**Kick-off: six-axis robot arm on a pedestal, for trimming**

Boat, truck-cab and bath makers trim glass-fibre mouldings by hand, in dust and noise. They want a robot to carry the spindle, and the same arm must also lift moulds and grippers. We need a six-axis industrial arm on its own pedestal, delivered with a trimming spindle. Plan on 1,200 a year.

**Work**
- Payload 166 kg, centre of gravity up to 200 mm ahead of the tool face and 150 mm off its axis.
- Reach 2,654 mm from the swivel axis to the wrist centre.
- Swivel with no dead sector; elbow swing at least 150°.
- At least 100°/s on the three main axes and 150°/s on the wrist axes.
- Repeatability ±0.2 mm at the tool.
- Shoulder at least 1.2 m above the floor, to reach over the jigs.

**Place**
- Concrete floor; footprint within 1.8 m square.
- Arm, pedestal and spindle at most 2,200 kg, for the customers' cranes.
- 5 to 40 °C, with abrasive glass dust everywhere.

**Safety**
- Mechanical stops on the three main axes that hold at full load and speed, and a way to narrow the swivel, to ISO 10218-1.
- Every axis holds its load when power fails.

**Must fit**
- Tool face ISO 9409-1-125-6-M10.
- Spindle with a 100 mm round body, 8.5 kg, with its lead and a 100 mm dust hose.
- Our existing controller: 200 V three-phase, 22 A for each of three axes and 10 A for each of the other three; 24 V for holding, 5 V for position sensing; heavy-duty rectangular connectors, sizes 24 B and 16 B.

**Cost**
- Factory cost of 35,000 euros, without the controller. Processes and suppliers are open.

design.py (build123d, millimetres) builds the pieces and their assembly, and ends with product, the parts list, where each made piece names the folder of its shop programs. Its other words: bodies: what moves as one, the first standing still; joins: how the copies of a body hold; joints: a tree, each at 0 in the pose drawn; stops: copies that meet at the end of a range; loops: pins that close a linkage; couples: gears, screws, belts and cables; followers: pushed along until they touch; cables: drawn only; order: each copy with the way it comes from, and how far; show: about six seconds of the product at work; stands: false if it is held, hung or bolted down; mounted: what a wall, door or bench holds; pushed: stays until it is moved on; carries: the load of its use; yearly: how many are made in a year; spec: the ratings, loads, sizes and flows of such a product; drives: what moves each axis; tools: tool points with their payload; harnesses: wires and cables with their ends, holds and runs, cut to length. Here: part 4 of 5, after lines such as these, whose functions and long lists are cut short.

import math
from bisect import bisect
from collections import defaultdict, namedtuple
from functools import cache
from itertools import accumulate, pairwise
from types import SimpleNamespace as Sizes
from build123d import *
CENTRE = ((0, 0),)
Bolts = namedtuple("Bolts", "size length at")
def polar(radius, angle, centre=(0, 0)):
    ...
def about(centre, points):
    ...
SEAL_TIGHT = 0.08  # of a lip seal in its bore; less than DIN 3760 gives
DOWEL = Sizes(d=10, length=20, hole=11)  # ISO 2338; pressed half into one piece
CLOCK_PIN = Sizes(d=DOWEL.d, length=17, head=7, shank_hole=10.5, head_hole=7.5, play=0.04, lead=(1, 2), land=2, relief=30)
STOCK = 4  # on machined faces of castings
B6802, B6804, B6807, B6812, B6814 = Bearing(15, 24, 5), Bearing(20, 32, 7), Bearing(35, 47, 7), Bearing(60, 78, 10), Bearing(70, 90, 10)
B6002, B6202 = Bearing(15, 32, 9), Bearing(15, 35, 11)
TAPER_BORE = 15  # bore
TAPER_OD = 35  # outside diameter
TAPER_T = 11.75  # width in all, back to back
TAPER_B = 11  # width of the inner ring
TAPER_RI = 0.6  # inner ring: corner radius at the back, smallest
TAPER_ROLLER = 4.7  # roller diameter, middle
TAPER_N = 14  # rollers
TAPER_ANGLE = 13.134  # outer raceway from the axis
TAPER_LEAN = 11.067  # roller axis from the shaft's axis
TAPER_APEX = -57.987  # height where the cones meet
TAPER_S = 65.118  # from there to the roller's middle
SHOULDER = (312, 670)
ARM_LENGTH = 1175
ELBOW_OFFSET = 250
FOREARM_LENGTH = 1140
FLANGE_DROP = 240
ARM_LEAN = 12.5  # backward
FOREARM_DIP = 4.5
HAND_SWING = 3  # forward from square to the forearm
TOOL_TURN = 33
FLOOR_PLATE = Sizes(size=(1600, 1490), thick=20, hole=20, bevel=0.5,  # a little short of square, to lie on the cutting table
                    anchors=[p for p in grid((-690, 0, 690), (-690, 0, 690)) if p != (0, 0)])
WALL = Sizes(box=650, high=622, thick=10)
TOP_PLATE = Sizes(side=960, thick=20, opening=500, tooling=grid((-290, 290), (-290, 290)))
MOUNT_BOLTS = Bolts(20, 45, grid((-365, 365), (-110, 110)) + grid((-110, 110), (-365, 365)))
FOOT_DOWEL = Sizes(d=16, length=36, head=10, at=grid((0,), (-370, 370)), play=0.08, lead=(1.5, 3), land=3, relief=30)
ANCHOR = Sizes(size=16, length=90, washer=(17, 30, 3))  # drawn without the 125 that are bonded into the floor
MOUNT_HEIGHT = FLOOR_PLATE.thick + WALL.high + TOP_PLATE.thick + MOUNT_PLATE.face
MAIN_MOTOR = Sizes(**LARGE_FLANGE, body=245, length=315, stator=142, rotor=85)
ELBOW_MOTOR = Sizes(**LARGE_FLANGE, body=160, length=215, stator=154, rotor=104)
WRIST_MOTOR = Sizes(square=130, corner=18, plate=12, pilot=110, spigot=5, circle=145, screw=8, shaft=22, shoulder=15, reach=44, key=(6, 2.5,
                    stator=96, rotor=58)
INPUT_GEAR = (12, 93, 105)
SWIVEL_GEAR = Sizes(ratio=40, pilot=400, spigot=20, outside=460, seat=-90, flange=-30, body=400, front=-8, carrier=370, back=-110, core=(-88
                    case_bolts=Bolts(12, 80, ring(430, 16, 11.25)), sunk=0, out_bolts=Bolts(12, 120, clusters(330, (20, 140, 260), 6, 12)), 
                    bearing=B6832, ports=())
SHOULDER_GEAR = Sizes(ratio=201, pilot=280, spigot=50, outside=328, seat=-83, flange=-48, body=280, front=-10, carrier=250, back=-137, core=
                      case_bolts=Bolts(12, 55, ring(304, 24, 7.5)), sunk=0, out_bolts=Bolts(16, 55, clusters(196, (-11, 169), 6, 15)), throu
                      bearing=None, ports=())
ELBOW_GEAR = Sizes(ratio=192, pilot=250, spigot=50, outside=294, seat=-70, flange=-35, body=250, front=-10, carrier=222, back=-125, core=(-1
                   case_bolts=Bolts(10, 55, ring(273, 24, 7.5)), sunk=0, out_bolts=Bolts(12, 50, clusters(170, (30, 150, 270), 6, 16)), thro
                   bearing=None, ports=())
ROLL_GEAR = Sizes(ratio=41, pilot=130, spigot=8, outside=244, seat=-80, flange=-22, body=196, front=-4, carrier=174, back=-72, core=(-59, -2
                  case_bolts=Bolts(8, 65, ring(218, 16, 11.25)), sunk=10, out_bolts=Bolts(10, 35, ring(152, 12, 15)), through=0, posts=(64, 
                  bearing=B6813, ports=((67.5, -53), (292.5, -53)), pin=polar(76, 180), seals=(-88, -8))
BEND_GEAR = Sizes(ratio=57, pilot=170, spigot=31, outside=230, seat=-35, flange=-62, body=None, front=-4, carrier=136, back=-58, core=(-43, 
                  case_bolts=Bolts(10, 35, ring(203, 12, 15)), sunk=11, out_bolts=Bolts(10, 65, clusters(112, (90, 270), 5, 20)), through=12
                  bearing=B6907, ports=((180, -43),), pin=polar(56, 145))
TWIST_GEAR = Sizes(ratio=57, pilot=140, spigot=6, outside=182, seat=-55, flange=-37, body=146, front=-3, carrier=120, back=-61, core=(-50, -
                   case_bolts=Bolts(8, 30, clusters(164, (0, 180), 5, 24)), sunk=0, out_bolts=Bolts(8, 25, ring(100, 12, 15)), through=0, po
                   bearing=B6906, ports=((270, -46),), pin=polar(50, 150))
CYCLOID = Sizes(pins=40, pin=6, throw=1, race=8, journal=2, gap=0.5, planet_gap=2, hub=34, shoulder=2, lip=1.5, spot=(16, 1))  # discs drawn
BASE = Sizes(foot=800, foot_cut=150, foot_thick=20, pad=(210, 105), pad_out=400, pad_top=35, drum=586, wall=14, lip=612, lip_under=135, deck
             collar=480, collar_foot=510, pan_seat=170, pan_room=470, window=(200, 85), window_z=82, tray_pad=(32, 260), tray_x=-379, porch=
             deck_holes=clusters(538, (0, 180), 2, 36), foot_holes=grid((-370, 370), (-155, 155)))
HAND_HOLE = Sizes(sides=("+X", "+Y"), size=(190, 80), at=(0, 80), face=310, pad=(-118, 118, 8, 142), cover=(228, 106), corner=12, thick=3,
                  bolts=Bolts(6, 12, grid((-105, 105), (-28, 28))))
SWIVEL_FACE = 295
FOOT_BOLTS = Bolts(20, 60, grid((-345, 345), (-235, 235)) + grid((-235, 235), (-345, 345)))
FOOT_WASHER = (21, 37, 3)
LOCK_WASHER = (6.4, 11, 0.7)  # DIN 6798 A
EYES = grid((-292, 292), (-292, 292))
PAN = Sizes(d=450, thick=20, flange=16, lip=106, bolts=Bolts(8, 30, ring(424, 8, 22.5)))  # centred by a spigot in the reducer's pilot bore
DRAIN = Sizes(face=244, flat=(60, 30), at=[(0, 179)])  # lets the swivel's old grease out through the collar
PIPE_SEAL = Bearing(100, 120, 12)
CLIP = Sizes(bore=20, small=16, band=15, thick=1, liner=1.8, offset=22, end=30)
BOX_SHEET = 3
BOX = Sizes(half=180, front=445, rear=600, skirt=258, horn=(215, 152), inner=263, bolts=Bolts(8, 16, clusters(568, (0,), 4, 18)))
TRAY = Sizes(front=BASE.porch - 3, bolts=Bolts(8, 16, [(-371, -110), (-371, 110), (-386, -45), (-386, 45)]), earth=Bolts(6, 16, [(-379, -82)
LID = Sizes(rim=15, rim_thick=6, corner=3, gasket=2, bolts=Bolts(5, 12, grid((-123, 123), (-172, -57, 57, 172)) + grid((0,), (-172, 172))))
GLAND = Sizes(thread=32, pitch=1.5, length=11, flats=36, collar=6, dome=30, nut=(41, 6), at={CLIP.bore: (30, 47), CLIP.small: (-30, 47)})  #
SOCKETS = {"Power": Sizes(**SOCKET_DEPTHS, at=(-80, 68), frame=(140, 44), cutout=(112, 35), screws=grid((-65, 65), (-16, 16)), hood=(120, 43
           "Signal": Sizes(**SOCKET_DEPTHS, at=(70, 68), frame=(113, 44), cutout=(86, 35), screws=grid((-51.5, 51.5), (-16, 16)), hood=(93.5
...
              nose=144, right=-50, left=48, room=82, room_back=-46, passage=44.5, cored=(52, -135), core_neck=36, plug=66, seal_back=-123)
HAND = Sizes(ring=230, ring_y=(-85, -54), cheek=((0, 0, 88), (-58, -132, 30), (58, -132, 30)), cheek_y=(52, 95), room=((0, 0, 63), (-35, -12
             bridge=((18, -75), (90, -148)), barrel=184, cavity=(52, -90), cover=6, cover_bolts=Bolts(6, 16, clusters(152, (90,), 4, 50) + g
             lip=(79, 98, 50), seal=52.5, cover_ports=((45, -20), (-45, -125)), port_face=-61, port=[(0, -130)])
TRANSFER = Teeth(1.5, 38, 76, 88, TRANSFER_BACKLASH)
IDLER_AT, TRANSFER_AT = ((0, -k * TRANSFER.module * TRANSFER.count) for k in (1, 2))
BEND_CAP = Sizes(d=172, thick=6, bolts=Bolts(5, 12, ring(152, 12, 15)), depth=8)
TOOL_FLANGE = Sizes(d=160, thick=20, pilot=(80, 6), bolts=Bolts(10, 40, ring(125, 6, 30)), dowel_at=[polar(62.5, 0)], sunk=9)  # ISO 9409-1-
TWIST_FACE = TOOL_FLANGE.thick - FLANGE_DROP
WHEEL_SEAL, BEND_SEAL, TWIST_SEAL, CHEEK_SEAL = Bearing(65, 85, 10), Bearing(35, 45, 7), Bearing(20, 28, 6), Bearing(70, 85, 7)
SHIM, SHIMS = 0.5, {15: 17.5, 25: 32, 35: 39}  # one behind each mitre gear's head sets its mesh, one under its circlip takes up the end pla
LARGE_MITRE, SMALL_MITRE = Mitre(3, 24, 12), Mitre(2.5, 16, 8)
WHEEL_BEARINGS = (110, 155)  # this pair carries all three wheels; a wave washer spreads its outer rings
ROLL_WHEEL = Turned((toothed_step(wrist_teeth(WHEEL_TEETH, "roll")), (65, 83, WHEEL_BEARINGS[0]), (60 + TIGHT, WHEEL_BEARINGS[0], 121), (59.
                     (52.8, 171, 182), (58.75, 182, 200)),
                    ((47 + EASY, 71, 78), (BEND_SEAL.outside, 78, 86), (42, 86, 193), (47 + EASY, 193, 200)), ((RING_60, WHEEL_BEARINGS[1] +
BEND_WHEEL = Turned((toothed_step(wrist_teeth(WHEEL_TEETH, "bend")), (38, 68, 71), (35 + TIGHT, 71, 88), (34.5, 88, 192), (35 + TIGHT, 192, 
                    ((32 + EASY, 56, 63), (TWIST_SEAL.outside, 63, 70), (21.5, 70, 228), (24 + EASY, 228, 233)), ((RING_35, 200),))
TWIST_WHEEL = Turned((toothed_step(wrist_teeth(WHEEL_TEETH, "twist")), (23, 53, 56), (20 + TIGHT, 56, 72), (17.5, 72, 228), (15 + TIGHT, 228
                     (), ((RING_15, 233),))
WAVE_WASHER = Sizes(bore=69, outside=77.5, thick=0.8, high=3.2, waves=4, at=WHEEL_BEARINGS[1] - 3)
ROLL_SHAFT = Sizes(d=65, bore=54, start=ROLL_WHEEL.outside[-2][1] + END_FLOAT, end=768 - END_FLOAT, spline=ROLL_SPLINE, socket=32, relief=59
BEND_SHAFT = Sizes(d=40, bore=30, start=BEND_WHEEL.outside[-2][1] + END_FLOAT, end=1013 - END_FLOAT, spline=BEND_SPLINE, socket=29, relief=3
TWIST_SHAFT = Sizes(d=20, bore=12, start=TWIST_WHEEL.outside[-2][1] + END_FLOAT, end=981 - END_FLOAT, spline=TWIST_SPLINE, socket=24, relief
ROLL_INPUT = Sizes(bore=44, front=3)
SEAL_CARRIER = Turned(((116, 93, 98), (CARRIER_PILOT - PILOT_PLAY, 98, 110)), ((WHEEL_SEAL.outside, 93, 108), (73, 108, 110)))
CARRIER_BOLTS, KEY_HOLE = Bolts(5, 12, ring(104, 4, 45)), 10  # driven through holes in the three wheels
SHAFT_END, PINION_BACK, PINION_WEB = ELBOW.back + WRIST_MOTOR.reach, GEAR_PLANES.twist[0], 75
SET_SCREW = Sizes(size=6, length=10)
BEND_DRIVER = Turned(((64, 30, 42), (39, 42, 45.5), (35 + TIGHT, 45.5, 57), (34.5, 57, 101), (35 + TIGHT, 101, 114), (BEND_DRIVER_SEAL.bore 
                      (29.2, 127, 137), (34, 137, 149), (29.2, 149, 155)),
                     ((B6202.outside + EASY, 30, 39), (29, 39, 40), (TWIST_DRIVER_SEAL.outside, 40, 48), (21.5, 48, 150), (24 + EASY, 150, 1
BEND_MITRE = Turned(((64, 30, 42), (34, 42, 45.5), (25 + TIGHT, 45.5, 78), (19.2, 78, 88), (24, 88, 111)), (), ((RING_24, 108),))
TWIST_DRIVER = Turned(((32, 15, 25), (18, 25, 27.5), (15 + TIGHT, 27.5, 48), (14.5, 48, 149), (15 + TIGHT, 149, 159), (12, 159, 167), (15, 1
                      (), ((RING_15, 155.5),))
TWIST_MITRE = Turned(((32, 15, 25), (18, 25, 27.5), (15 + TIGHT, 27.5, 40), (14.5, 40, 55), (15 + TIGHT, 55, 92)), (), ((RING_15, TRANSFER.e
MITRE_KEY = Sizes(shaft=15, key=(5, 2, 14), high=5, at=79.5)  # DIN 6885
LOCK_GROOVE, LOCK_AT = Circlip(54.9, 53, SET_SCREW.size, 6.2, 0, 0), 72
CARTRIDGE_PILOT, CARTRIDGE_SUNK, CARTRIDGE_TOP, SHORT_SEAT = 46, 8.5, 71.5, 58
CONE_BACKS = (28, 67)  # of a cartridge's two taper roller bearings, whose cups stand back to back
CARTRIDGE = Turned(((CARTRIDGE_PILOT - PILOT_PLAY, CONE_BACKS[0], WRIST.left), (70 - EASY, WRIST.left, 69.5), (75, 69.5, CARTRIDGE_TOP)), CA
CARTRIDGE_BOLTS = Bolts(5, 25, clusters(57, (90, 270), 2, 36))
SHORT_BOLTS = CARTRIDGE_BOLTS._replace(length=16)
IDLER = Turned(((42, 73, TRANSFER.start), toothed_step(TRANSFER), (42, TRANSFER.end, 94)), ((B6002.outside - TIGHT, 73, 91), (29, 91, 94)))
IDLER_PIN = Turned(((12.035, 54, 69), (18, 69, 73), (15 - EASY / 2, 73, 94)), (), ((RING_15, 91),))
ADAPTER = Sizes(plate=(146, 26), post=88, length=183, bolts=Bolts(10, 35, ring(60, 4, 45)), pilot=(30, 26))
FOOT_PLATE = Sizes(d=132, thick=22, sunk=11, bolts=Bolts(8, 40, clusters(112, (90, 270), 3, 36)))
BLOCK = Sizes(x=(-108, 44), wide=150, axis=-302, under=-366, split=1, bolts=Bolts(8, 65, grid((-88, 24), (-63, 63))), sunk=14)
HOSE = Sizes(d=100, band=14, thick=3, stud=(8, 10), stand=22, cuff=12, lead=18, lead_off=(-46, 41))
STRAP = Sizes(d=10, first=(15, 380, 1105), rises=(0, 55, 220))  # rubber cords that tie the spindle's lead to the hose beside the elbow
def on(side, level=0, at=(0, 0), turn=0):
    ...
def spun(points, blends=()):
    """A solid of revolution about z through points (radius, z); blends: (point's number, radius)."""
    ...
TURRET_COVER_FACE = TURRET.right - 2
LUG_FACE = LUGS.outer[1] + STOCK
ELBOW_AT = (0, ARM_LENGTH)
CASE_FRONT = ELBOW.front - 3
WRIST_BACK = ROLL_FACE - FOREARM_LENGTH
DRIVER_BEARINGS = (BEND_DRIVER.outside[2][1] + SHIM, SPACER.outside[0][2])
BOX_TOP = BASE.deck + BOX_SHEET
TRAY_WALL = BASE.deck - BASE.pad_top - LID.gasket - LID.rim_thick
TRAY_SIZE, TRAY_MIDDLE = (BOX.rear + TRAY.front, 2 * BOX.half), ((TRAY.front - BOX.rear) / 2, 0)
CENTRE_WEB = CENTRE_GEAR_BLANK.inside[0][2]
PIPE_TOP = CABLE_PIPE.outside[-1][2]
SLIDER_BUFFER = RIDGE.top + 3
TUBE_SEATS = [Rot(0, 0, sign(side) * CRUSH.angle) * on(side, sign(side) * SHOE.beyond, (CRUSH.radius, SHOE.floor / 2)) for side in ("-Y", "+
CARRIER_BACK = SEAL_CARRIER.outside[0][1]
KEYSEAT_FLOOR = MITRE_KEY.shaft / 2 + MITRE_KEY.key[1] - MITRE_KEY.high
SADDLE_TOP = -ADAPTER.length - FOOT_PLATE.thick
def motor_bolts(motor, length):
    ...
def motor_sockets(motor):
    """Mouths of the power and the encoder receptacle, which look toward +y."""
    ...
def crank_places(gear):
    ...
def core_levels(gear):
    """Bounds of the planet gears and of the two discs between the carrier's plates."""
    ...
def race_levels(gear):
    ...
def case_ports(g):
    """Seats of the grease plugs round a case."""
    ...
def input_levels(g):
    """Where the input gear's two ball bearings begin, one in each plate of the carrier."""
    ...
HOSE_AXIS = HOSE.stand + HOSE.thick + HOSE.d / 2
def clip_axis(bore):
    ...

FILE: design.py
def make_taper_inner_ring():
    half = math.radians(TAPER_ANGLE - TAPER_LEAN)  # the roller's own taper
    slope = math.tan(math.radians(TAPER_LEAN) - half)
    long = 0.68 * TAPER_B
    low, high = TAPER_T - 0.87 * TAPER_B, TAPER_T - 0.19 * TAPER_B  # the raceway lies between two ribs
    r_low, r_high = (low - TAPER_APEX) * slope + 0.05, (high - TAPER_APEX) * slope + 0.05
    cage = (TAPER_BORE + TAPER_OD) / 4 + 0.2 * TAPER_ROLLER
    flare = 0.41 * TAPER_B * math.tan(math.radians(TAPER_LEAN))
    with BuildPart() as ring:
        with Locations((0, 0, (low + high) / 2)):
            Cone(cage - flare, cage + flare, 0.82 * TAPER_B)
            Cone(cage - flare - 0.12 * TAPER_ROLLER, cage + flare - 0.12 * TAPER_ROLLER, 0.82 * TAPER_B, mode=Mode.SUBTRACT)
        with Locations(*[Rot(0, 0, 360 * k / TAPER_N) * Pos(0, 0, TAPER_APEX) * Rot(0, TAPER_LEAN, 0) * Pos(0, 0, TAPER_S) for k in range(TAPER_N)]):
            Cone((TAPER_S - long / 2) * math.tan(half), (TAPER_S + long / 2) * math.tan(half), long)
        with BuildSketch(Plane.XZ):
            Polygon((TAPER_BORE / 2, TAPER_T - TAPER_B), (r_low + 0.12 * TAPER_ROLLER, TAPER_T - TAPER_B), (r_low + 0.12 * TAPER_ROLLER, low), (r_low, low), (r_high, high),
                    (r_high + 0.35 * TAPER_ROLLER, high), (r_high + 0.35 * TAPER_ROLLER, TAPER_T), (TAPER_BORE / 2, TAPER_T), align=None)
        revolve(axis=Axis.Z)
        fillet(ring.edges().filter_by(GeomType.CIRCLE).group_by(Axis.Z)[-1].sort_by(SortBy.RADIUS)[0], TAPER_RI)
    return ring.part


def make_wave_washer():
    w = WAVE_WASHER
    rims = [Edge.make_spline([(*polar(d / 2, angle), (w.high - w.thick) * math.cos(math.radians(w.waves * angle / 2)) ** 2) for angle in range(0, 360, 10)], periodic=True)
            for d in (w.bore, w.outside)]
    with BuildPart() as washer:
        extrude(Face.make_surface_from_curves(*rims), amount=w.thick, dir=(0, 0, 1))
    return washer.part


def make_mitre_key():
    wide, _, length = MITRE_KEY.key
    with BuildPart() as key:
        with BuildSketch():
            SlotOverall(length, wide, rotation=90)
        extrude(amount=MITRE_KEY.high)
    return key.part


def make_lip_seal(seal):
    r, out, w = seal.bore / 2, (seal.outside + SEAL_TIGHT) / 2, seal.width
    return spun([(r + 0.22 * w, 0), (out, 0), (out, w), (out - 2, w), (out - 2, 0.28 * w), (r + 0.36 * w, 0.28 * w), (r + 0.36 * w, 0.95 * w), (r + 0.23 * w, 0.95 * w), (r, 0.72 * w)])


def make_circlip(clip):
    r = clip.groove / 2
    with BuildPart() as circlip:
        with BuildSketch():
            with Locations((0, 0.2 * clip.back)):
                Circle(r + 0.8 * clip.back)
            Rectangle(2.8 * clip.lug, r + clip.lug, align=(Align.CENTER, Align.MAX))
            Circle(r + clip.lug - 0.1, mode=Mode.INTERSECT)
            Circle(r, mode=Mode.SUBTRACT)
            Rectangle(0.9 * clip.lug, r + clip.lug, align=(Align.CENTER, Align.MAX), mode=Mode.SUBTRACT)
        extrude(amount=clip.thick)
    return circlip.part


# ---------------------------------------------------------------- frames of the links

AT_BASE = Pos(0, 0, MOUNT_HEIGHT)
AT_ARM = AT_BASE * Pos(SHOULDER[0], 0, SHOULDER[1]) * Rot(0, -ARM_LEAN, 0)
AT_ELBOW = AT_ARM * Pos(0, 0, ARM_LENGTH) * Rot(0, ARM_LEAN + FOREARM_DIP, 0)
AT_FOREARM = AT_ELBOW * Pos(0, 0, ELBOW_OFFSET)
AT_WRIST = AT_FOREARM * Pos(FOREARM_LENGTH, 0, 0)
AT_HAND = AT_WRIST * Rot(0, -HAND_SWING, 0)
AT_TOOL = AT_HAND * Pos(0, 0, -FLANGE_DROP) * Rot(0, 0, TOOL_TURN)
OVER = Rot(180, 0, 0)


def point(frame, *local):
    return [round(v, 3) for v in (frame * Pos(*(local or (0, 0, 0)))).position]


def heading(frame, *local):
    return [round(v, 7) for v in (frame * Pos(*(local or (0, 0, 1)))).position - frame.position]


def meshed(turn, teeth, direction, mate_teeth):
    """The turn of a spur gear that lies in a direction from its mate and meshes with it."""
    return direction + 180 + 180 / mate_teeth + (direction - turn) * teeth / mate_teeth


HIGH_EYE = (AT_ARM * on("+Y", BALANCER.y, BALANCER.high)).position
LOW_EYE = (AT_BASE * on("+Y", BALANCER.y, BALANCER.low)).position
BALANCER_LENGTH = (LOW_EYE - HIGH_EYE).length
AT_BALANCER = Plane(HIGH_EYE, x_dir=Vector(0, 1, 0).cross(LOW_EYE - HIGH_EYE), z_dir=LOW_EYE - HIGH_EYE).location
ALONG_FOREARM = AT_FOREARM * on("+X")
MOTORS = {"swivel": (MAIN_MOTOR, AT_BASE * on("-Z", STOOL.top, SWIVEL_MOTOR_AT, 180 - SWIVEL_MOTOR_ANGLE)),
          "shoulder": (MAIN_MOTOR, AT_BASE * on("+Y", TURRET.motor_face, SHOULDER, 90)),
          "elbow": (ELBOW_MOTOR, AT_ELBOW * on("+Y", ELBOW.motor_face, turn=90)),
          **{axis: (WRIST_MOTOR, AT_ELBOW * on("+X", ELBOW.back, at, 0 if axis == "bend" else 90)) for axis, at in WRIST_MOTORS_AT.items()}}
CROSS_TURN = 180 / SMALL_MITRE.count + HAND_SWING
IDLER_TURN = meshed(CROSS_TURN, TRANSFER.count, 90, TRANSFER.count)
TRANSFER_TURN = meshed(IDLER_TURN, TRANSFER.count, 90, TRANSFER.count)
AT_DRIVERS = AT_WRIST * on("-X")
AT_BEND_MITRE = AT_WRIST * on("-Y", turn=180 / LARGE_MITRE.count)
AT_CROSS = AT_HAND * on("+Y", turn=CROSS_TURN)
AT_IDLER = AT_HAND * on("+Y", 0, IDLER_AT, IDLER_TURN)
AT_TRANSFER = AT_HAND * on("+Y", 0, TRANSFER_AT, TRANSFER_TURN)
AT_TWIST_MITRE = AT_HAND * on("-Z", TRANSFER_AT[1], turn=180 / SMALL_MITRE.count - TRANSFER_TURN)
AT_TRAY = AT_BASE * Pos(0, 0, BASE.pad_top)
AT_SOCKETS = {kind: AT_TRAY * on("-X", -BOX.rear, socket.at) for kind, socket in SOCKETS.items()}
AT_RIM = AT_TRAY * Pos(*TRAY_MIDDLE, TRAY_WALL)
AT_RAIL = AT_BASE * on("+Z", BASE.deck, turn=180)
AT_SHOE = AT_RAIL * Rot(0, 0, WAY.pose)
AT_STRAPS = [AT_ARM * Pos(*STRAP.first) * Rot(0, ARM_LEAN, 0) * Pos(0, 0, rise) for rise in STRAP.rises]
AT_SPINDLE = AT_TOOL * on("+X", 0, (0, BLOCK.axis))

# ---------------------------------------------------------------- the copies, their bodies and the order in which they go together

PLACES, BODIES, JOINS = defaultdict(list), defaultdict(list, ground=[]), []
NESTED = ("press", "glue")  # between two turning shafts the sliding outer ring is set in retaining compound, lest it creep
CLIPS, CLIP_SCREWS, EARTH_SCREWS, HOSE_CLIPS, MOTOR_CASES = {}, [], [], [], {}


def copies(piece, body, *places):
    names = [f"{piece}-{len(PLACES[piece]) + k + 1}" for k in range(len(places))]
    PLACES[piece] += places
    BODIES[body] += names
    return names


def step(names, frame, travel):
    """Copies come in along the frame's z; a negative travel brings them from the other side."""
    return {"put": names, "from": heading(frame, 0, 0, math.copysign(1, travel)), "travel": abs(travel)}


def put(piece, body, place, travel=60):
    return step(copies(piece, body, place), place, travel)


def group(name, frame, travel, *steps):
    return [{"group": name, "steps": list(steps)}, step(["@" + name], frame, travel)]


def pattern(piece, body, frame, side, level, points, travel):
    places = [frame * on(side, level, at) for at in points]
    return step(copies(piece, body, *places), places[0], travel)


def singly(fitting):
    return [fitting | {"put": [name]} for name in fitting["put"]]


def screws(bolts, body, frame, side, level, centre=(0, 0)):
    return pattern(f"Screw M{bolts.size}x{bolts.length}", body, frame, side, level, about(centre, bolts.at), bolts.length + 2)


def plugs(body, frame, side, level, points):
    return pattern("Grease plug", body, frame, side, level, points, PLUG.length + 2)


def pressed(piece, body, place, travel, seat):
    fitting = put(piece, body, place, travel)
    JOINS.append([fitting["put"][0], seat, "press"])
    return fitting


def bearing(number, frame, level, travel, shaft, housing, joins=("press", None)):
    """shaft, housing: (copy, body); joins: of the inner and the outer ring, None where it slides."""
    rings, place = [], frame * Pos(0, 0, level) * (Pos(0, 0, TAPER_T) * OVER if number == 30202 else Pos())
    for part, (seat, body), join in zip(("inner ring", "outer ring"), (shaft, housing), joins):
        rings += copies(f"Bearing {number} {part}", body, place)
        JOINS.extend([[rings[-1], seat, join]] if join else [])
    return step(rings, frame, travel)


def shim(blank, frame, body, behind_head=False):
    bore, head, _ = blank.outside[2]
    level = head if behind_head else blank.grooves[0][1] - SHIM
    return put(f"Shim {round(bore)}", body, frame * Pos(0, 0, level), blank.outside[-1][2] - level + 2)


def dowels(body, frame, points, seat):
    return [pressed("Dowel", body, frame * Pos(*at, -DOWEL.length / 2), DOWEL.length, seat) for at in points]


def clocking_pin(body, frame, at, seat):
    """Its lands stand square to the radius from the pilot's axis."""
    across = math.degrees(math.atan2(*at[::-1])) + 90
    return pressed("Wrist diamond pin", body, frame * Pos(*at) * Rot(0, 0, across), CLOCK_PIN.length, seat)


def circlip(blank, frame, shaft):
    clip, level = blank.grooves[0]
    fitting = put(f"Circlip {clip.shaft}", shaft[1], frame * Pos(0, 0, level), blank.outside[-1][2] - level + 2)
    JOINS.append([fitting["put"][0], shaft[0], "snap"])
    return fitting


def reducer(name, gear, case, carrier, travel, sun=None):
    """case, carrier, sun: (body, frame)."""
    levels, frame = core_levels(gear), carrier[1]
    parts = copies(f"{name} reducer case", *case) + copies(f"{name} reducer carrier", *carrier)
    parts += copies(f"{name} main bearing", case[0], *[case[1] * Pos(0, 0, level) for level in race_levels(gear)])
    parts += copies(f"{name} reducer crank", carrier[0], *[frame * Pos(*at) for at in crank_places(gear)])
    parts += copies(f"{name} cycloid disc", carrier[0], frame * Pos(CYCLOID.throw, 0, levels[1] + CYCLOID.gap), frame * Pos(-CYCLOID.throw, 0, levels[2] + CYCLOID.gap))
    if sun:
        parts += copies(f"{name} input gear", *sun)
        for part, body in (("inner ring", sun[0]), ("outer ring", carrier[0])):
            parts += copies(f"{name} input {part}", body, *[frame * Pos(0, 0, level) for level in input_levels(gear)])
    if gear is ROLL_GEAR:
        parts += copies("Roll input seal", case[0], case[1] * Pos(0, 0, gear.seals[0]))
        parts += copies("Roll input seal", carrier[0], frame * Pos(0, 0, gear.seals[1] + WHEEL_SEAL.width) * OVER)
    return step(parts, case[1], travel)


def case_plugs(gear, body, frame):
    return [put("Grease plug", body, frame * seat, PLUG.length + 2) for seat in case_ports(gear)]


def case_screws(gear, body, frame):
    way = 1 if gear.body else -1
    return screws(gear.case_bolts, body, frame, "+Z" if gear.body else "-Z", gear.flange - way * gear.sunk)


def motor(axis, kind, body, screw, fit_gear, turn=0):
    """The gear goes on at the bench; then the motor is pushed into its pilot and screwed down."""
    sizes, frame = MOTORS[axis]
    parts = [name for part in ("housing", "stator", "brake", "encoder") for name in copies(f"{kind} motor {part}", body, frame)]
    MOTOR_CASES[axis] = parts[0]
    parts += copies(f"{kind} motor rotor", f"{axis} rotor", frame * Rot(0, 0, turn))
    return [*group(f"{axis} motor", frame, -130, step(parts, frame, -50), *fit_gear(f"{axis} rotor", frame * Rot(0, 0, turn))),
            screws(motor_bolts(sizes, screw), body, frame, "-Z", -sizes.plate)]


def swivel_pinion(body, frame):
    place = frame * OVER * Pos(0, 0, -STOOL.top)
    return [put("Swivel pinion", body, place, -70), screws(Bolts(8, 30, CENTRE), body, place, "-Z", SWIVEL_PINION.end) | {"travel": 70}]


def input_gear(name):
    return lambda body, frame: [put(f"{name} input gear", body, frame, 80), screws(Bolts(8, 30, CENTRE), body, frame, "+Z", INPUT_GEAR[1])]


def wrist_motor(axis, piece):
    def fit_pinion(body, frame):
        place = frame * Pos(0, 0, -ELBOW.back)
        return [put(piece, body, place, 50), screws(Bolts(8, 25, CENTRE), body, place, "+Z", PINION_WEB) | {"travel": 40}]
    turn = meshed(0, getattr(WHEEL_TEETH, axis), getattr(WRIST_MOTOR_ANGLES, axis), getattr(PINION_TEETH, axis))
    return motor(axis, "Wrist", "forearm", 25, fit_pinion, turn - (0 if axis == "bend" else 90))


def keeper(body, frame):
    return [{"put": copies("Keeper plate", body, frame), "path": [heading(frame, 0, KEEPER.slide, 0), heading(frame, 0, 0, 60)]},
            screws(KEEPER.bolts, body, frame, "+Z", KEEPER.thick)]


def p_clip(name, body, frame, bore=CLIP.bore):
    fitting = put(f"Harness clip {bore}", body, frame, 20)
    CLIPS[name] = {"by": fitting["put"][0], "at": point(frame, 0, 0, clip_axis(bore)), "along": heading(frame, 0, 1, 0)}
    fastening = screws(Bolts(6, 12, [(CLIP.offset, 0)]), body, frame, "+Z", 2 * CLIP.thick)
    CLIP_SCREWS.extend(fastening["put"])
    return [fitting, fastening]


def hose_clip(body, frame):
    HOSE_CLIPS.append([body, point(frame, 0, 0, HOSE_AXIS), heading(frame, 0, -1, 0)])
    return put("Hose clip", body, frame, 15)


def mitre_shaft(shaft, blank, frame, number, housing, travel, joins=("press", None)):
    """A mitre gear takes its shim and its first bearing at the press, and then slides into its housing."""
    return group(shaft[0].lower(), frame, travel,
                 put(shaft[0].rpartition("-")[0], shaft[1], frame),
                 shim(blank, frame, shaft[1], behind_head=True),
                 bearing(number, frame, blank.outside[2][1] + SHIM, -travel, shaft, housing, joins))


def mitre_key(shaft, frame):
    return pressed("Mitre key", shaft[1], frame * on("+X", KEYSEAT_FLOOR, (0, MITRE_KEY.at)), 40, shaft[0])


def cartridge(number, piece, bolts, body, carrier, shaft_frame, frame):
    """A small mitre gear in its two bearings, then its keyed spur gear, which goes on warm; the last shim leaves the bearings no play."""
    shaft, housing = (f"Twist mitre-{number}", body), (f"{piece}-1", carrier)
    return [*group(f"cartridge {number}", frame, 100,
                   put(piece, carrier, frame),
                   *mitre_shaft(shaft, TWIST_MITRE, shaft_frame, 30202, housing, -80),
                   bearing(30202, frame * OVER, -CONE_BACKS[1], -40, shaft, housing),
                   mitre_key(shaft, shaft_frame)),
            screws(bolts, carrier, frame, "+Z", CARTRIDGE_TOP - CARTRIDGE_SUNK),
            pressed("Transfer gear", body, shaft_frame, 40, shaft[0]),
            shim(TWIST_MITRE, shaft_frame, body),
            circlip(TWIST_MITRE, shaft_frame, shaft)]


def driven_mitre(name, blank, frame):
    body = f"{name.lower()} input"
    gear = pressed(f"{name} mitre", body, frame, 60, f"{name} input gear-1")
    shaft = (gear["put"][0], body)
    key = [mitre_key(shaft, frame)] if blank is TWIST_MITRE else []
    return [*group(f"{body} mitre", frame, -90, gear, shim(blank, frame, body, behind_head=True), *key), shim(blank, frame, body), circlip(blank, frame, shaft)]


def under_top_plate(fitting):
    return [{"put": [name], "path": [[0, 0, -fitting["travel"]], [1.5 * x, 1.5 * y, 0]]} for name, (x, y) in zip(fitting["put"], MOUNT_BOLTS.at)]


def build_pedestal():
    floor, top, washer = FLOOR_PLATE.thick, FLOOR_PLATE.thick + WALL.high, ANCHOR.washer[2]
    steps = [put("Floor plate", "ground", Pos())]
    for k in range(4):
        steps.append(put("Pedestal wall", "ground", Rot(0, 0, 90 * k) * on("-Y", WALL.thick - WALL.box / 2, (-WALL.box / 2, floor))))
        JOINS.extend([f"Pedestal wall-{k + 1}", other, "weld"] for other in ("Floor plate-1", f"Pedestal wall-{(k + 1) % 4 + 1}", "Top plate-1"))  # MAG fillet welds
    return [*steps, put("Top plate", "ground", Pos(0, 0, top)), put("Mounting plate", "ground", Pos(0, 0, top + TOP_PLATE.thick)),
            *under_top_plate(pattern("Foot washer", "ground", Pos(), "-Z", top, MOUNT_BOLTS.at, 20)),
            *under_top_plate(screws(MOUNT_BOLTS, "ground", Pos(), "-Z", top - FOOT_WASHER[2])),
            *[pressed(pin, "ground", AT_BASE * Pos(*at), FOOT_DOWEL.length, "Mounting plate-1") for pin, at in zip(("Foot dowel", "Diamond pin"), FOOT_DOWEL.at)],
            pattern("Anchor stud", "ground", Pos(), "+Z", ANCHOR.length, FLOOR_PLATE.anchors, 30),
            pattern("Anchor washer", "ground", Pos(), "+Z", floor, FLOOR_PLATE.anchors, ANCHOR.length),
            pattern("Anchor nut", "ground", Pos(), "+Z", floor + washer, FLOOR_PLATE.anchors, ANCHOR.length)]


def build_swivel():
    g, gear, pan = SWIVEL_GEAR, AT_BASE * on("+Z", SWIVEL_FACE), BASE.pan_seat - PAN.flange
    return [*group("swivel", AT_BASE, 100,
                   put("Base", "ground", AT_BASE),
                   reducer("Swivel", g, ("ground", gear), ("turret", gear), 60, ("centre gear", gear)),
                   case_screws(g, "ground", gear),
                   *group("swivel stop", AT_SHOE, 150,
                          put("Stop slider", "swivel stop", AT_SHOE),
                          *[put("Crush tube", "swivel stop", AT_SHOE * seat) for seat in TUBE_SEATS],
                          *[screws(CRUSH.bolts, "swivel stop", AT_SHOE * seat, "+Z", CRUSH.base) | {"travel": 100} for seat in TUBE_SEATS]),
                   put("Stop rail", "ground", AT_RAIL, 120),
                   screws(RAIL_BOLTS, "ground", AT_RAIL, "+Z", RAIL_GRIP),
                   pressed("Pin buffer", "swivel stop", AT_SHOE * Pos(WAY.radius, 0, SLIDER_BUFFER), 50, "Stop slider-1"),
                   put("Centre gear", "centre gear", AT_BASE),
                   screws(CENTRE_BOLTS, "centre gear", AT_BASE, "+Z", CENTRE_WEB),
                   *group("turret", AT_BASE, 100,
                          put("Turret", "turret", AT_BASE),
                          put("Swivel dog", "turret", AT_BASE * on("-Z", DOG.top, DOG.at)),
                          screws(DOG.bolts, "turret", AT_BASE, "-Z", DOG.top - DOG.grip, DOG.at)),
                   screws(g.out_bolts, "turret", gear, "-Z", g.back + g.through),
                   put("Cable pipe", "turret", AT_BASE, 230),
                   screws(PIPE_BOLTS, "turret", AT_BASE, "+Z", PIPE_TOP),
                   *group("grease pan", AT_BASE, -200,
                          put("Grease pan", "ground", AT_BASE * Pos(0, 0, pan)),
                          pressed("Pipe seal", "ground", AT_BASE * Pos(0, 0, pan + PAN.thick - PIPE_SEAL.width), 20, "Grease pan-1")),
                   screws(PAN.bolts, "ground", AT_BASE, "-Z", pan),
                   plugs("ground", AT_BASE, "+Y", DRAIN.face, DRAIN.at),
                   pressed("Pipe grommet", "turret", AT_BASE, 200, "Cable pipe-1"),
                   plugs("turret", AT_BASE, "+Z", TURRET.deck, TURRET_PORTS.swivel),
                   *singly(pattern("Eye bolt", "ground", AT_BASE, "+Z", BASE.pad_top, EYES, 40))),
            *singly(pattern("Foot washer", "ground", AT_BASE, "+Z", BASE.pad_top, FOOT_BOLTS.at, 20)),
            *singly(screws(FOOT_BOLTS, "ground", AT_BASE, "+Z", BASE.pad_top + FOOT_WASHER[2])),
            *p_clip("turret left", "turret", AT_BASE * on("-X", TURRET_CLIPS.face, TURRET_CLIPS.rear[0], 90)),
            *p_clip("turret right", "turret", AT_BASE * on("-X", TURRET_CLIPS.face, TURRET_CLIPS.rear[1], 90), CLIP.small),
            *motor("swivel", "Main", "turret", 35, swivel_pinion, SWIVEL_MOTOR_ANGLE - 180 - meshed(0, CENTRE_GEAR.count, SWIVEL_MOTOR_ANGLE, SWIVEL_PINION.count)),
            put("Turret cover", "turret", AT_BASE * on("-Y", TURRET_COVER_FACE)),
            screws(TURRET_COVER.bolts, "turret", AT_BASE, "-Y", TURRET_COVER_FACE - TURRET_COVER.thick)]


def gland(name, bore):
    """The dome nut lies in the box, where a spanner reaches it until the lid goes on."""
    frame = AT_TRAY * on("-X", TRAY.front - BOX_SHEET, GLAND.at[bore])
    fitting = {"put": copies(f"Cable gland {bore}", "ground", frame), "path": [heading(frame, 0, 0, 35), [0, 0, 150]]}
    CLIPS[name] = {"by": fitting["put"][0], "at": point(frame, 0, 0, (GLAND.dome - GLAND.length) / 2), "along": heading(frame, 0, 0, -1)}
    return [fitting, put("Gland nut", "ground", frame * on("-Z", -BOX_SHEET), 15)]


def build_connector_box():
    JOINS.extend([f"Standoff-{k + 1}", "Connector tray-1", "press"] for k in range(len(BOARD.holes)))
    JOINS.append(["Tray rim-1", "Connector tray-1", "weld"])
    earth = screws(TRAY.earth, "ground", AT_TRAY, "+Z", BOX_SHEET + LOCK_WASHER[2])
    EARTH_SCREWS.extend(earth["put"])
    return [*group("tray", AT_TRAY * on("-X"), 100,
                   put("Connector tray", "ground", AT_TRAY),
                   put("Tray rim", "ground", AT_RIM),
                   pattern("Standoff", "ground", AT_TRAY, "+Z", 0, about(BOARD.at, BOARD.holes), -20),
                   put("Encoder board", "ground", AT_TRAY * Pos(*BOARD.at, BOARD.post[1]), 140),
                   screws(Bolts(3, 8, BOARD.holes), "ground", AT_TRAY, "+Z", BOARD.post[1] + BOARD.thick, BOARD.at) | {"travel": 140},
                   *[put(f"{kind} socket", "ground", frame) for kind, frame in AT_SOCKETS.items()],
                   *[screws(Bolts(4, 12, s.screws), "ground", AT_SOCKETS[kind], "+Z", s.plate) for kind, s in SOCKETS.items()],
                   *[pattern("Socket nut", "ground", AT_SOCKETS[kind], "-Z", -BOX_SHEET, s.screws, 20) for kind, s in SOCKETS.items()],
                   *gland("base left", CLIP.bore),
                   *gland("base right", CLIP.small)),
            screws(TRAY.bolts, "ground", AT_TRAY, "+Z", BOX_SHEET) | {"travel": 150},
            pattern("Lock washer", "ground", AT_TRAY, "+Z", BOX_SHEET, TRAY.earth.at, 150),
            earth | {"travel": 150}]

def build_shoulder():
    g, gear, block = SHOULDER_GEAR, AT_BASE * on("+Y", SHOULDER_FACE, SHOULDER), AT_BASE * Pos(*STOP.at, STOP.seat)
    return [reducer("Shoulder", g, ("turret", gear), ("lower arm", AT_ARM * on("+Y", SHOULDER_FACE)), 350),
            case_screws(g, "turret", gear),
            put("Stop block", "turret", block),
            screws(Bolts(12, 55, STOP.holes), "turret", block, "+Z", STOP.block[2]),
            put("Buffer", "turret", AT_BASE * Pos(*STOP.buffer_at, STOP.shelf), 90),
            screws(Bolts(12, 35, [STOP.buffer_at]), "turret", AT_BASE, "+Z", STOP.shelf + STOP.grip) | {"travel": 110},
            put("Nose tube", "turret", AT_BASE * Pos(*NOSE_STOP.at, NOSE_STOP.well[1]), 20),
            screws(NOSE_STOP.bolts, "turret", AT_BASE, "-Z", NOSE_STOP.under, NOSE_STOP.at),
            pressed("Nose pad", "turret", AT_BASE * Pos(*NOSE_STOP.at, NOSE_STOP.face), 40, "Nose tube-1"),
            {"group": "lower arm", "steps": [
                put("Lower arm", "lower arm", AT_ARM),
                step(copies("Balancer cylinder", "balancer", AT_BALANCER) + copies("Balancer rod", "balancer rod", AT_BALANCER * Pos(0, 0, BALANCER_LENGTH)), AT_BALANCER, 600),
                put("Upper pin", "lower arm", AT_ARM * on("+Y", 0, BALANCER.high), 200),
                *keeper("lower arm", AT_ARM * on("+Y", ARM.pin_boss[2], BALANCER.high)),
                *[pattern(name, "lower arm", AT_ARM, "-Y", STOP_PIN.face, pin.bolts.at, 50 + pin.free) for name, pin in STOP_PINS.items()],
                pressed("Pin buffer", "lower arm", AT_ARM * on("-Y", STOP_PIN.face, *ELBOW_PIN.bolts.at), 50, "Elbow pin-1"),
                *[screws(pin.bolts, "lower arm", AT_ARM, "-Y", STOP_PIN.face - STOP_PIN.length + STOP_PIN.sunk) | {"travel": 110 + pin.free} for pin in STOP_PINS.values()]]},
            {"put": ["@lower arm"], "path": [[0, STOCK + 1, 0], [0, 0, 600]]},
            screws(g.out_bolts, "lower arm", AT_ARM * on("+Y"), "+Z", ARM.dish[1]),
            put("Lower pin", "turret", AT_BASE * on("+Y", 0, BALANCER.low), 160),
            *keeper("turret", AT_BASE * on("+Y", LUG_FACE, BALANCER.low)),
            *motor("shoulder", "Main", "turret", 35, input_gear("Shoulder")),
            plugs("turret", AT_BASE, "-Y", TURRET.motor_face, TURRET_PORTS.shoulder),
            put("Window cover", "lower arm", AT_ARM * on("-Y", ARM.window_face, ARM.window_at)),
            screws(WINDOW_COVER.bolts, "lower arm", AT_ARM, "-Y", ARM.window_face - WINDOW_COVER.thick, ARM.window_at)]


def build_elbow():
    g, gear, output = ELBOW_GEAR, AT_ELBOW * on("+Y", ELBOW_FACE), AT_ARM * on("+Y", ELBOW_FACE, ELBOW_AT)
    return [*group("elbow", gear, -300,
                   put("Elbow housing", "forearm", AT_ELBOW),
                   reducer("Elbow", g, ("forearm", gear), ("lower arm", output), 300),
                   case_screws(g, "forearm", gear)),
            screws(g.out_bolts, "lower arm", output, "+Z", ARM.head_web - ELBOW_FACE),
            put("Head cover", "lower arm", AT_ARM * on("+Y", ARM.head_face, ELBOW_AT)),
            screws(HEAD_COVER.bolts, "lower arm", AT_ARM, "+Y", ARM.head_face + HEAD_COVER.thick, ELBOW_AT),
            *motor("elbow", "Elbow", "forearm", 35, input_gear("Elbow")),
            plugs("forearm", AT_ELBOW, "-Y", ELBOW.motor_face, ELBOW_PORTS.reducer)]


def build_forearm():
    axis, gear = ALONG_FOREARM, AT_FOREARM * on("+X", ROLL_FACE)
    tube, roll, bend, twist = ("Forearm-1", "forearm"), ("Roll wheel-1", "roll shaft"), ("Bend wheel-1", "bend shaft"), ("Twist wheel-1", "twist shaft")
    return [*dowels("forearm", axis * Pos(0, 0, ELBOW.front), FOREARM.dowels, "Elbow housing-1"),
            *group("forearm", axis, 100,
                   put("Forearm", "forearm", AT_FOREARM),
                   *group("wheels", axis, -195,
                          put("Roll wheel", roll[1], axis),
                          *group("seal carrier", axis, 115,
                                 put("Seal carrier", "forearm", axis),
                                 pressed("Wheel seal", "forearm", axis * Pos(0, 0, SEAL_CARRIER.inside[0][2]) * OVER, 20, "Seal carrier-1")),
                          bearing(6812, axis, WHEEL_BEARINGS[0], 95, roll, tube),
                          put("Wheel spacer", "forearm", axis, 85),
                          put("Wave washer", "forearm", axis * Pos(0, 0, WAVE_WASHER.at), 55),
                          bearing(6812, axis, WHEEL_BEARINGS[1], 50, roll, tube),
                          circlip(ROLL_WHEEL, axis, roll),
                          pressed("Bend wheel seal", roll[1], axis * Pos(0, 0, ROLL_WHEEL.inside[1][2]) * OVER, 30, roll[0]),
                          *group("bend wheel", axis, -185,
                                 put("Bend wheel", bend[1], axis),
                                 pressed("Twist wheel seal", bend[1], axis * Pos(0, 0, BEND_WHEEL.inside[1][2]) * OVER, 30, bend[0]),
                                 bearing(6807, axis, ROLL_WHEEL.inside[0][1], 175, bend, roll, NESTED)),
                          bearing(6807, axis, ROLL_WHEEL.inside[-1][1], 50, bend, roll, NESTED),
                          circlip(BEND_WHEEL, axis, bend),
                          *group("twist wheel", axis, -225,
                                 put("Twist wheel", twist[1], axis),
                                 bearing(6804, axis, BEND_WHEEL.inside[0][1], 215, twist, bend, NESTED)),
                          bearing(6802, axis, BEND_WHEEL.inside[-1][1], 45, twist, bend, NESTED),
                          circlip(TWIST_WHEEL, axis, twist)),
                   screws(CARRIER_BOLTS, "forearm", axis, "-Z", CARRIER_BACK) | {"travel": 70}),
            *singly(screws(FOREARM.bolts, "forearm", axis, "+Z", FOREARM.flange_front)),
            *group("twist shaft", axis, 700,
                   put("Twist shaft", twist[1], axis * Pos(0, 0, TWIST_SHAFT.start)),
                   pressed("Twist steady", twist[1], axis * Pos(0, 0, TWIST_SHAFT.end), 30, "Twist shaft-1")),
            put("Bend shaft", bend[1], axis * Pos(0, 0, BEND_SHAFT.start), 900),
            put("Roll shaft", roll[1], axis * Pos(0, 0, ROLL_SHAFT.start), 950),
            reducer("Roll", ROLL_GEAR, ("forearm", gear), ("wrist", gear), 350, (roll[1], gear)),
            case_screws(ROLL_GEAR, "forearm", gear),
            *case_plugs(ROLL_GEAR, "forearm", gear),
            pressed("Bend steady", roll[1], gear * Pos(0, 0, ROLL_INPUT.front), 220, "Roll input gear-1"),
            *wrist_motor("roll", "Roll pinion"), *wrist_motor("bend", "Middle pinion"), *wrist_motor("twist", "End pinion"),
            plugs("forearm", AT_ELBOW, "+X", CASE_FRONT - 2, ELBOW_PORTS.gear_case)]


def build_wrist():
    axis, body, bend, twist = AT_DRIVERS, ("Wrist body-1", "wrist"), ("Bend driver-1", "bend shaft"), ("Twist driver-1", "twist shaft")
    cheek, pin, idler = AT_HAND * on("+Y"), ("Idler pin-1", "hand"), ("Idler gear-1", "idler")
    bend_case, twist_case = AT_HAND * on("+Y", WRIST.right), AT_HAND * on("-Z", TWIST_FACE)
    flange, cover = AT_TOOL * on("-Z", TOOL_FLANGE.thick), HAND.cheek_y[1] + HAND.cover
    return [*group("wrist body", axis, -220,
                   put("Wrist body", "wrist", AT_WRIST),
                   clocking_pin("wrist", AT_WRIST * on("-X", WRIST_BACK), ROLL_GEAR.pin, body[0]),
                   pressed("Bend driver seal", "wrist", axis * Pos(0, 0, -WRIST.seal_back) * OVER, 200, body[0]),
                   *group("drivers", axis, -275,
                          put("Bend driver", bend[1], axis),
                          pressed("Twist driver seal", bend[1], axis * Pos(0, 0, BEND_DRIVER.inside[2][2]) * OVER, 30, bend[0]),
                          shim(BEND_DRIVER, axis, bend[1], behind_head=True),
                          bearing(6907, axis, DRIVER_BEARINGS[0], 125, bend, body),
                          put("Bearing spacer", bend[1], axis, 115),
                          put("Outer spacer", "wrist", axis, 115),
                          bearing(6907, axis, DRIVER_BEARINGS[1], 65, bend, body),
                          shim(BEND_DRIVER, axis, bend[1]),
                          circlip(BEND_DRIVER, axis, bend),
                          *mitre_shaft(twist, TWIST_DRIVER, axis, 6202, bend, -175, NESTED),
                          bearing(6802, axis, BEND_DRIVER.inside[-1][1], 50, twist, bend, NESTED),
                          shim(TWIST_DRIVER, axis, twist[1]),
                          circlip(TWIST_DRIVER, axis, twist)),
                   put("Set screw", "wrist", AT_WRIST * Pos(-LOCK_AT, 0, LOCK_GROOVE.groove / 2 + SET_SCREW.length), 20),
                   plugs("wrist", AT_WRIST, "+Z", WRIST.plug, CENTRE),
                   pressed("Nose cap", "wrist", AT_WRIST * on("+X"), 30, body[0])),
            *singly(screws(ROLL_GEAR.out_bolts, "wrist", AT_WRIST, "+X", WRIST.flange_front)),
            put("Bend housing", "hand", AT_HAND, -220),
            pressed("Cheek seal", "hand", cheek * Pos(0, 0, HAND.seal), 50, "Bend housing-1"),
            bearing(6814, cheek, CARTRIDGE.outside[1][2] - B6814.width, 50, ("Bearing cartridge-1", "wrist"), ("Bend housing-1", "hand"), (None, "press")),
            *cartridge(1, "Bearing cartridge", CARTRIDGE_BOLTS, "cross shaft", "wrist", AT_CROSS, AT_WRIST * on("+Y")),
            *cartridge(2, "Short cartridge", SHORT_BOLTS, "transfer shaft", "hand", AT_TRANSFER, AT_HAND * on("+Y", 0, TRANSFER_AT)),
            pressed("Idler pin", "hand", AT_IDLER, 50, "Bend housing-1"),
            *group("idler", AT_IDLER, 30, put("Idler gear", "idler", AT_IDLER),
                   *[bearing(6002, AT_IDLER, IDLER.inside[0][1] + k * B6002.width, -25, pin, idler, (None, "press")) for k in (1, 0)]),
            circlip(IDLER_PIN, AT_IDLER, pin),
            put("Cheek cover", "hand", AT_HAND * on("-Y", cover), -30),
            screws(HAND.cover_bolts, "hand", AT_HAND, "+Y", cover),
            plugs("hand", AT_HAND, "+Y", cover, HAND.cover_ports),
            plugs("hand", AT_HAND, "-X", HAND.port_face, HAND.port),
            *group("bend reducer", bend_case, -80,
                   reducer("Bend", BEND_GEAR, ("hand", bend_case), ("wrist", AT_WRIST * on("+Y", WRIST.right)), 50, ("bend input", AT_BEND_MITRE)),
                   clocking_pin("wrist", AT_WRIST * on("+Y", WRIST.right), BEND_GEAR.pin, "Bend reducer carrier-1"),
                   *case_plugs(BEND_GEAR, "hand", bend_case),
                   *driven_mitre("Bend", BEND_MITRE, AT_BEND_MITRE)),
            screws(BEND_GEAR.out_bolts, "wrist", AT_WRIST, "-Y", WRIST.right + BEND_GEAR.back + BEND_GEAR.through),
            case_screws(BEND_GEAR, "hand", bend_case),
            put("Bend cap", "hand", bend_case * on("-Z", BEND_GEAR.flange), 20),
            screws(BEND_CAP.bolts, "hand", bend_case, "-Z", BEND_GEAR.flange - BEND_CAP.thick),
            *group("twist reducer", twist_case, 60,
                   reducer("Twist", TWIST_GEAR, ("hand", twist_case), ("flange", flange), 50, ("twist input", AT_TWIST_MITRE)),
                   clocking_pin("flange", flange, TWIST_GEAR.pin, "Twist reducer carrier-1"),
                   *case_plugs(TWIST_GEAR, "hand", twist_case),
                   *driven_mitre("Twist", TWIST_MITRE, AT_TWIST_MITRE)),
            case_screws(TWIST_GEAR, "hand", twist_case),
            put("Tool flange", "flange", flange, 20),
            screws(TWIST_GEAR.out_bolts, "flange", flange, "+Z", TOOL_FLANGE.thick - TOOL_FLANGE.sunk)]


def build_dress():
    return [*p_clip("post", "turret", AT_BASE * on("+Y", TURRET_CLIPS.post[1], TURRET_CLIPS.post[::2])),
            *[s for k, (along, face) in enumerate(ARM_BOSSES) for s in p_clip(f"arm {k + 1}", "lower arm", AT_ARM * on("+Y", face, (ARM_BOSS.clip, along)))],
            *p_clip("elbow", "forearm", AT_ELBOW * on("+Y", ELBOW.post[1], ELBOW.post[::2])),
            *p_clip("crest", "forearm", AT_ELBOW * Pos(*ELBOW.top_clip)),
            *[put("Base cover", "ground", AT_BASE * on(side, HAND_HOLE.face, HAND_HOLE.at)) for side in HAND_HOLE.sides],
            *[screws(HAND_HOLE.bolts, "ground", AT_BASE, side, HAND_HOLE.face + HAND_HOLE.thick, HAND_HOLE.at) for side in HAND_HOLE.sides],
            put("Fork pocket", "ground", AT_BASE * on("-Z", BOX_TOP)) | {"from": [1, 0, 0], "travel": 250},
            screws(BOX.bolts, "ground", AT_BASE, "+Z", BOX_TOP),
            put("Lid gasket", "ground", AT_RIM * Pos(0, 0, LID.rim_thick), 20),
            put("Connector cover", "ground", AT_BASE * Pos(*TRAY_MIDDLE, BASE.deck), 20),
            screws(LID.bolts, "ground", AT_BASE, "+Z", BOX_TOP, TRAY_MIDDLE),
            *[put(f"{kind} plug", "ground", frame) for kind, frame in AT_SOCKETS.items()],
            *[hose_clip("lower arm", AT_ARM * on("+Y", face, (ARM_BOSS.hose, along))) for along, face in ARM_BOSSES[::2]],
            hose_clip("forearm", AT_FOREARM * on("+Y", FOREARM.boss[1], (FOREARM.boss[0], 0), 90))]


def build_tool():
    down = AT_TOOL * OVER
    JOINS.extend([["Spindle-1", "Spindle saddle-1", "clamp"], ["Spindle-1", "Spindle cap-1", "clamp"], ["Dust hood-1", "Spindle-1", "clamp"]])  # the hood without its band clip
    return [clocking_pin("flange", down, *TOOL_FLANGE.dowel_at, "Tool flange-1"),
            put("Spindle adapter", "flange", down, 30),
            screws(TOOL_FLANGE.bolts, "flange", down, "+Z", ADAPTER.plate[1]),
            pressed("Lead sleeve", "flange", AT_TOOL, -150, "Spindle adapter-1"),
            put("Adapter plate", "flange", AT_TOOL * Pos(0, 0, SADDLE_TOP), -40),
            screws(ADAPTER.bolts, "flange", AT_TOOL, "-Z", SADDLE_TOP + FOOT_PLATE.sunk),
            put("Spindle saddle", "flange", AT_TOOL, -30),
            *singly(screws(FOOT_PLATE.bolts, "flange", AT_TOOL, "+Z", -ADAPTER.length)),
            step(copies("Spindle", "flange", AT_SPINDLE), down, 70),
            put("Spindle cap", "flange", AT_TOOL, -70),
            screws(BLOCK.bolts, "flange", AT_TOOL, "-Z", BLOCK.under + BLOCK.sunk),
            put("Cutter", "flange", AT_SPINDLE),
            put("Dust hood", "flange", AT_SPINDLE, 170)]


def placed(piece, shape):
    return [place * shape for place in PLACES[piece]]


ORDER = [*build_pedestal(), *build_swivel(), *build_connector_box(), *build_shoulder(), *build_elbow(), *build_forearm(), *build_wrist(), *build_dress(), *build_tool()]

# ---------------------------------------------------------------- wiring

AXES = list(MOTORS)
ENCODER_PLUGS = {"J2": AXES[:2], "J3": AXES[2:]}
SIGNAL_INLET = ["+5V", "GND"] * 2 + ["SCREEN"] * 2 + [f"SD{number + 1}{pole}" for number in reversed(range(len(AXES))) for pole in "+-"]
CONTACT_PITCH, CONTACT_ROWS, MODULE_PITCH = 7, 4, 14.7
# Axes 1 to 3 have a 40 A module each; the wrist motors and all brakes share the three 16 A modules, which have two columns.
POWER_COLUMNS = [MODULE_PITCH * (k - 2.5) + CONTACT_PITCH * (j - (columns - 1) / 2) for k, columns in enumerate((1, 1, 2, 1, 2, 2)) for j in range(columns)]
MOTOR_COLUMNS, BRAKE_COLUMNS = (0, 1, 4, 5, 6, 7), (2, 3, 8)
SIGNAL_COLUMNS = [CONTACT_PITCH * k for k in range(-2, 3)]


def encoder_nets(axis):
    number = AXES.index(axis) + 1
    return ["+5V", "GND", f"SD{number}+", f"SD{number}-", f"BAT{(number + 1) // 2}", "GND"]


def plug_nets(axes):
    """The cores of each encoder cable, then the drain wires of their screens."""
    return [net for axis in axes for net in encoder_nets(axis)] + ["SCREEN"] * len(axes)


def power_contacts(axis):
    """Column and row of U, V, earth, the brake's pair and W."""
    k = AXES.index(axis)
    motor, brake, pair = MOTOR_COLUMNS[k], BRAKE_COLUMNS[k // 2], 2 * (k % 2)
    return [(motor, 0), (motor, 1), (motor, 3), (brake, pair), (brake, pair + 1), (motor, 2)]


def contacts(kind, columns, used):
    """The crimped contacts behind a socket."""
    frame, back = AT_SOCKETS[kind], -SOCKETS[kind].tail
    pins = {str(number): point(frame, columns[column], (row - (CONTACT_ROWS - 1) / 2) * CONTACT_PITCH, back) for number, (column, row) in enumerate(used, 1)}
    middle = sum(columns[column] for column, _ in used) / len(used)
    return {"on": f"{kind} socket-1", "by": "ferrule", "at": point(frame, middle, 0, back), "out": heading(frame, 0, 0, -1), "pins": pins}


def breakout(frame, at, along):
    return {"at": point(frame, *at), "along": heading(frame, *along)}


def run(start, length, end, frame=None, *points):
    return {"via": [start, length, *[point(frame, *p) for p in points], end], "cover": "sleeve"}


def swivel_run(start, length, end, radius, *rise):
    """Lies in the base as a loose coil of one turn round the axis, which opens and closes as the turret swivels, and then rises through the pipe."""
    coil = [(*polar(radius * share, angle), height) for angle, share, height in ((135, 1, 45), (90, 1, 25), (30, 1, 20), (-30, 1, 20), (-90, 0.85, 35), (-150, 0.55, 65))]
    return run(start, length, end, AT_BASE, *coil, *rise) | {"cover": "braid"}


def motor_harness(name, plug, clips, breakouts, runs):
    """Power, brake and encoder leads from the connector box to the motors that one plug of the board serves."""
    axes = ENCODER_PLUGS[plug]
    ends = {"inlet": contacts("Power", POWER_COLUMNS, [at for axis in axes for at in power_contacts(axis)]), "board": {"board": "Encoder board-1", "ref": plug, "fitted_in_place": True}}
    wires, cables = [], []
    for k, axis in enumerate(axes):
        (sizes, frame), number = MOTORS[axis], AXES.index(axis) + 1
        leaves = (-1, 0, 0) if axis == "elbow" else (0, 0, 1) if axis != "shoulder" else None
        for kind, by, mouth in zip(("power", "encoder"), ("M23 6", "M12 8"), motor_sockets(sizes)):
            ends[f"{axis} {kind}"] = {"on": MOTOR_CASES[axis], "by": by, "at": point(frame, *mouth), "out": heading(frame, 0, 1, 0), "keyed": "numbered sleeve and length of its branch"}
            ends[f"{axis} {kind}"] |= {"exit": heading(frame, *leaves)} if leaves else {}
        size, amps = ("1.5 mm2", 10) if sizes is WRIST_MOTOR else ("4 mm2", 22 if sizes is MAIN_MOTOR else 20)
        leads = [(f"U{number}", f"{size} brown", amps), (f"V{number}", f"{size} black", amps), ("PE", f"{size} green-yellow", 0),
                 (f"BRAKE{number}+", "0.5 mm2 red", 1), (f"BRAKE{number}-", "0.5 mm2 blue", 1), (f"W{number}", f"{size} grey", amps)]
        wires += [[net, f"inlet.{6 * k + pin}", f"{axis} power.{pin}", f"{wire} PTFE flex 600 V", load] for pin, (net, wire, load) in enumerate(leads, 1)]
        cores = zip(encoder_nets(axis), ("red", "black", "blue", "white", "orange", "brown"))
        cables.append({"kind": "6x0.25 screened robot cable, twisted pairs", "d": 6.1, "from": "board", "to": f"{axis} encoder",
                       "cores": [[net, str(6 * k + pin), str(pin), colour, 0.1] for pin, (net, colour) in enumerate(cores, 1)] + [["SCREEN", str(6 * len(axes) + k + 1), "8", "grey", 0]]})
    return {"name": name, "after": CLIP_SCREWS[-1], "ends": ends, "holds": {clip: CLIPS[clip] for clip in clips} | breakouts, "runs": runs, "wires": wires, "cables": cables}


def floor_cable(kind, d, amps, contact):
    """A ready-made lead that hangs from its hood to the floor and goes on to the controller."""
    frame = AT_SOCKETS[kind]
    hood = {"on": f"{kind} socket-1", "drawn": f"{kind} plug-1", "by": "heavy-duty", "amps": contact, "at": point(frame, 0, *SOCKETS[kind].gland[::-1]), "out": heading(frame, 0, 1, 0), "keyed": "coding pins"}
    floor = {"by": "open", "at": [-1050, hood["at"][1], d / 2], "out": [1, 0, 0]}
    return {"name": f"{kind} cable", "ends": {"hood": hood, "controller": floor}, "runs": [["hood", 945, "controller"]],
            "cables": [{"kind": f"screened {kind.lower()} cable", "d": d, "from": "hood", "to": "controller", "amps": amps}]}


def passing(body, frame, at, along):
    return [body, point(frame, *at), heading(frame, *along)]


def strap(frame):
    """From the spindle's lead once round the hose."""
    start = math.degrees(math.atan2(*HOSE.lead_off[::-1]))
    hose, lead = (HOSE.d, (0, 0)), (HOSE.lead, HOSE.lead_off)
    turns = ((0, lead), *((angle, hose) for angle in range(60, 360, 60)), (360, lead))
    return {"d": STRAP.d, "finish": "black rubber",
            "through": [passing("lower arm", frame, (*polar((d + STRAP.d) / 2, start + angle, at), 0), (*polar(1, start + angle + 90), 0)) for angle, (d, at) in turns]}


HARNESSES = [
    motor_harness("Turret", "J2", ("base right", "turret right"),
                  {"box": breakout(AT_TRAY, (-425, -30, 47), (1, 0, 0)), "fork": breakout(AT_BASE, (25, -235, 510), (-0.4, -1, 0))},
                  [run("inlet", 190, "box"),
                   run("board", 245, "box", AT_TRAY, (-505, 45, 95), (-500, -15, 85)),
                   run("box", 75, "base right"),
                   swivel_run("base right", 1670, "turret right", 175, (-15, 12, 160), (0, -20, 360), (30, -35, 480)),
                   run("turret right", 135, "fork"),
                   run("fork", 315, "swivel power", AT_BASE, (-30, -280, 505), (-100, -210, 520)),
                   run("fork", 360, "swivel encoder", AT_BASE, (-20, -300, 530), (-70, -230, 590)),
                   run("fork", 300, "shoulder power", AT_BASE, (15, -305, 570), (70, -295, 660)),
                   run("fork", 370, "shoulder encoder", AT_BASE, (10, -330, 560), (90, -350, 660))]),
    motor_harness("Arm", "J3", ("base left", "turret left", "post", "arm 1", "arm 2", "arm 3", "elbow", "crest"),
                  {"box": breakout(AT_TRAY, (-425, 30, 47), (1, 0, 0)), "branch": breakout(AT_ELBOW, (35, 215, 420), (-0.2, -1, 0.35)),
                   "fork": breakout(AT_ELBOW, (5, -170, 385), (-0.6, -0.5, -0.7))},
                  [run("inlet", 200, "box"),
                   run("board", 340, "box", AT_TRAY, (-470, 85, 95), (-520, 60, 75)),
                   run("box", 76, "base left"),
                   swivel_run("base left", 2100, "turret left", 235, (-70, 60, 85), (15, 12, 160), (0, 18, 360), (30, 10, 470)),
                   run("turret left", 585, "post", AT_BASE, (60, 200, 480), (95, 350, 350), (165, 420, 285)),
                   run("post", 870, "arm 1", AT_ARM, (-130, 470, -60), (-85, 450, 230)),
                   run("arm 1", 240, "arm 2"),
                   run("arm 2", 205, "arm 3"),
                   run("arm 3", 690, "elbow", AT_ELBOW, (-10, 370, 30)),
                   run("elbow", 130, "branch"),
                   run("branch", 280, "bend power", AT_ELBOW, (-20, 125, 435)),
                   run("branch", 320, "bend encoder", AT_ELBOW, (-60, 140, 425), (-150, 130, 415)),
                   run("branch", 265, "crest"),
                   run("crest", 170, "fork"),
                   run("fork", 430, "elbow power", AT_ELBOW, (-45, -210, 300), (-85, -240, 160)),
                   run("fork", 435, "elbow encoder", AT_ELBOW, (-45, -230, 300), (-75, -275, 160)),
                   run("fork", 265, "roll power", AT_ELBOW, (-70, -215, 280)),
                   run("fork", 305, "roll encoder", AT_ELBOW, (-120, -200, 280)),
                   run("fork", 190, "twist power"),
                   run("fork", 280, "twist encoder", AT_ELBOW, (-110, -160, 335))]),
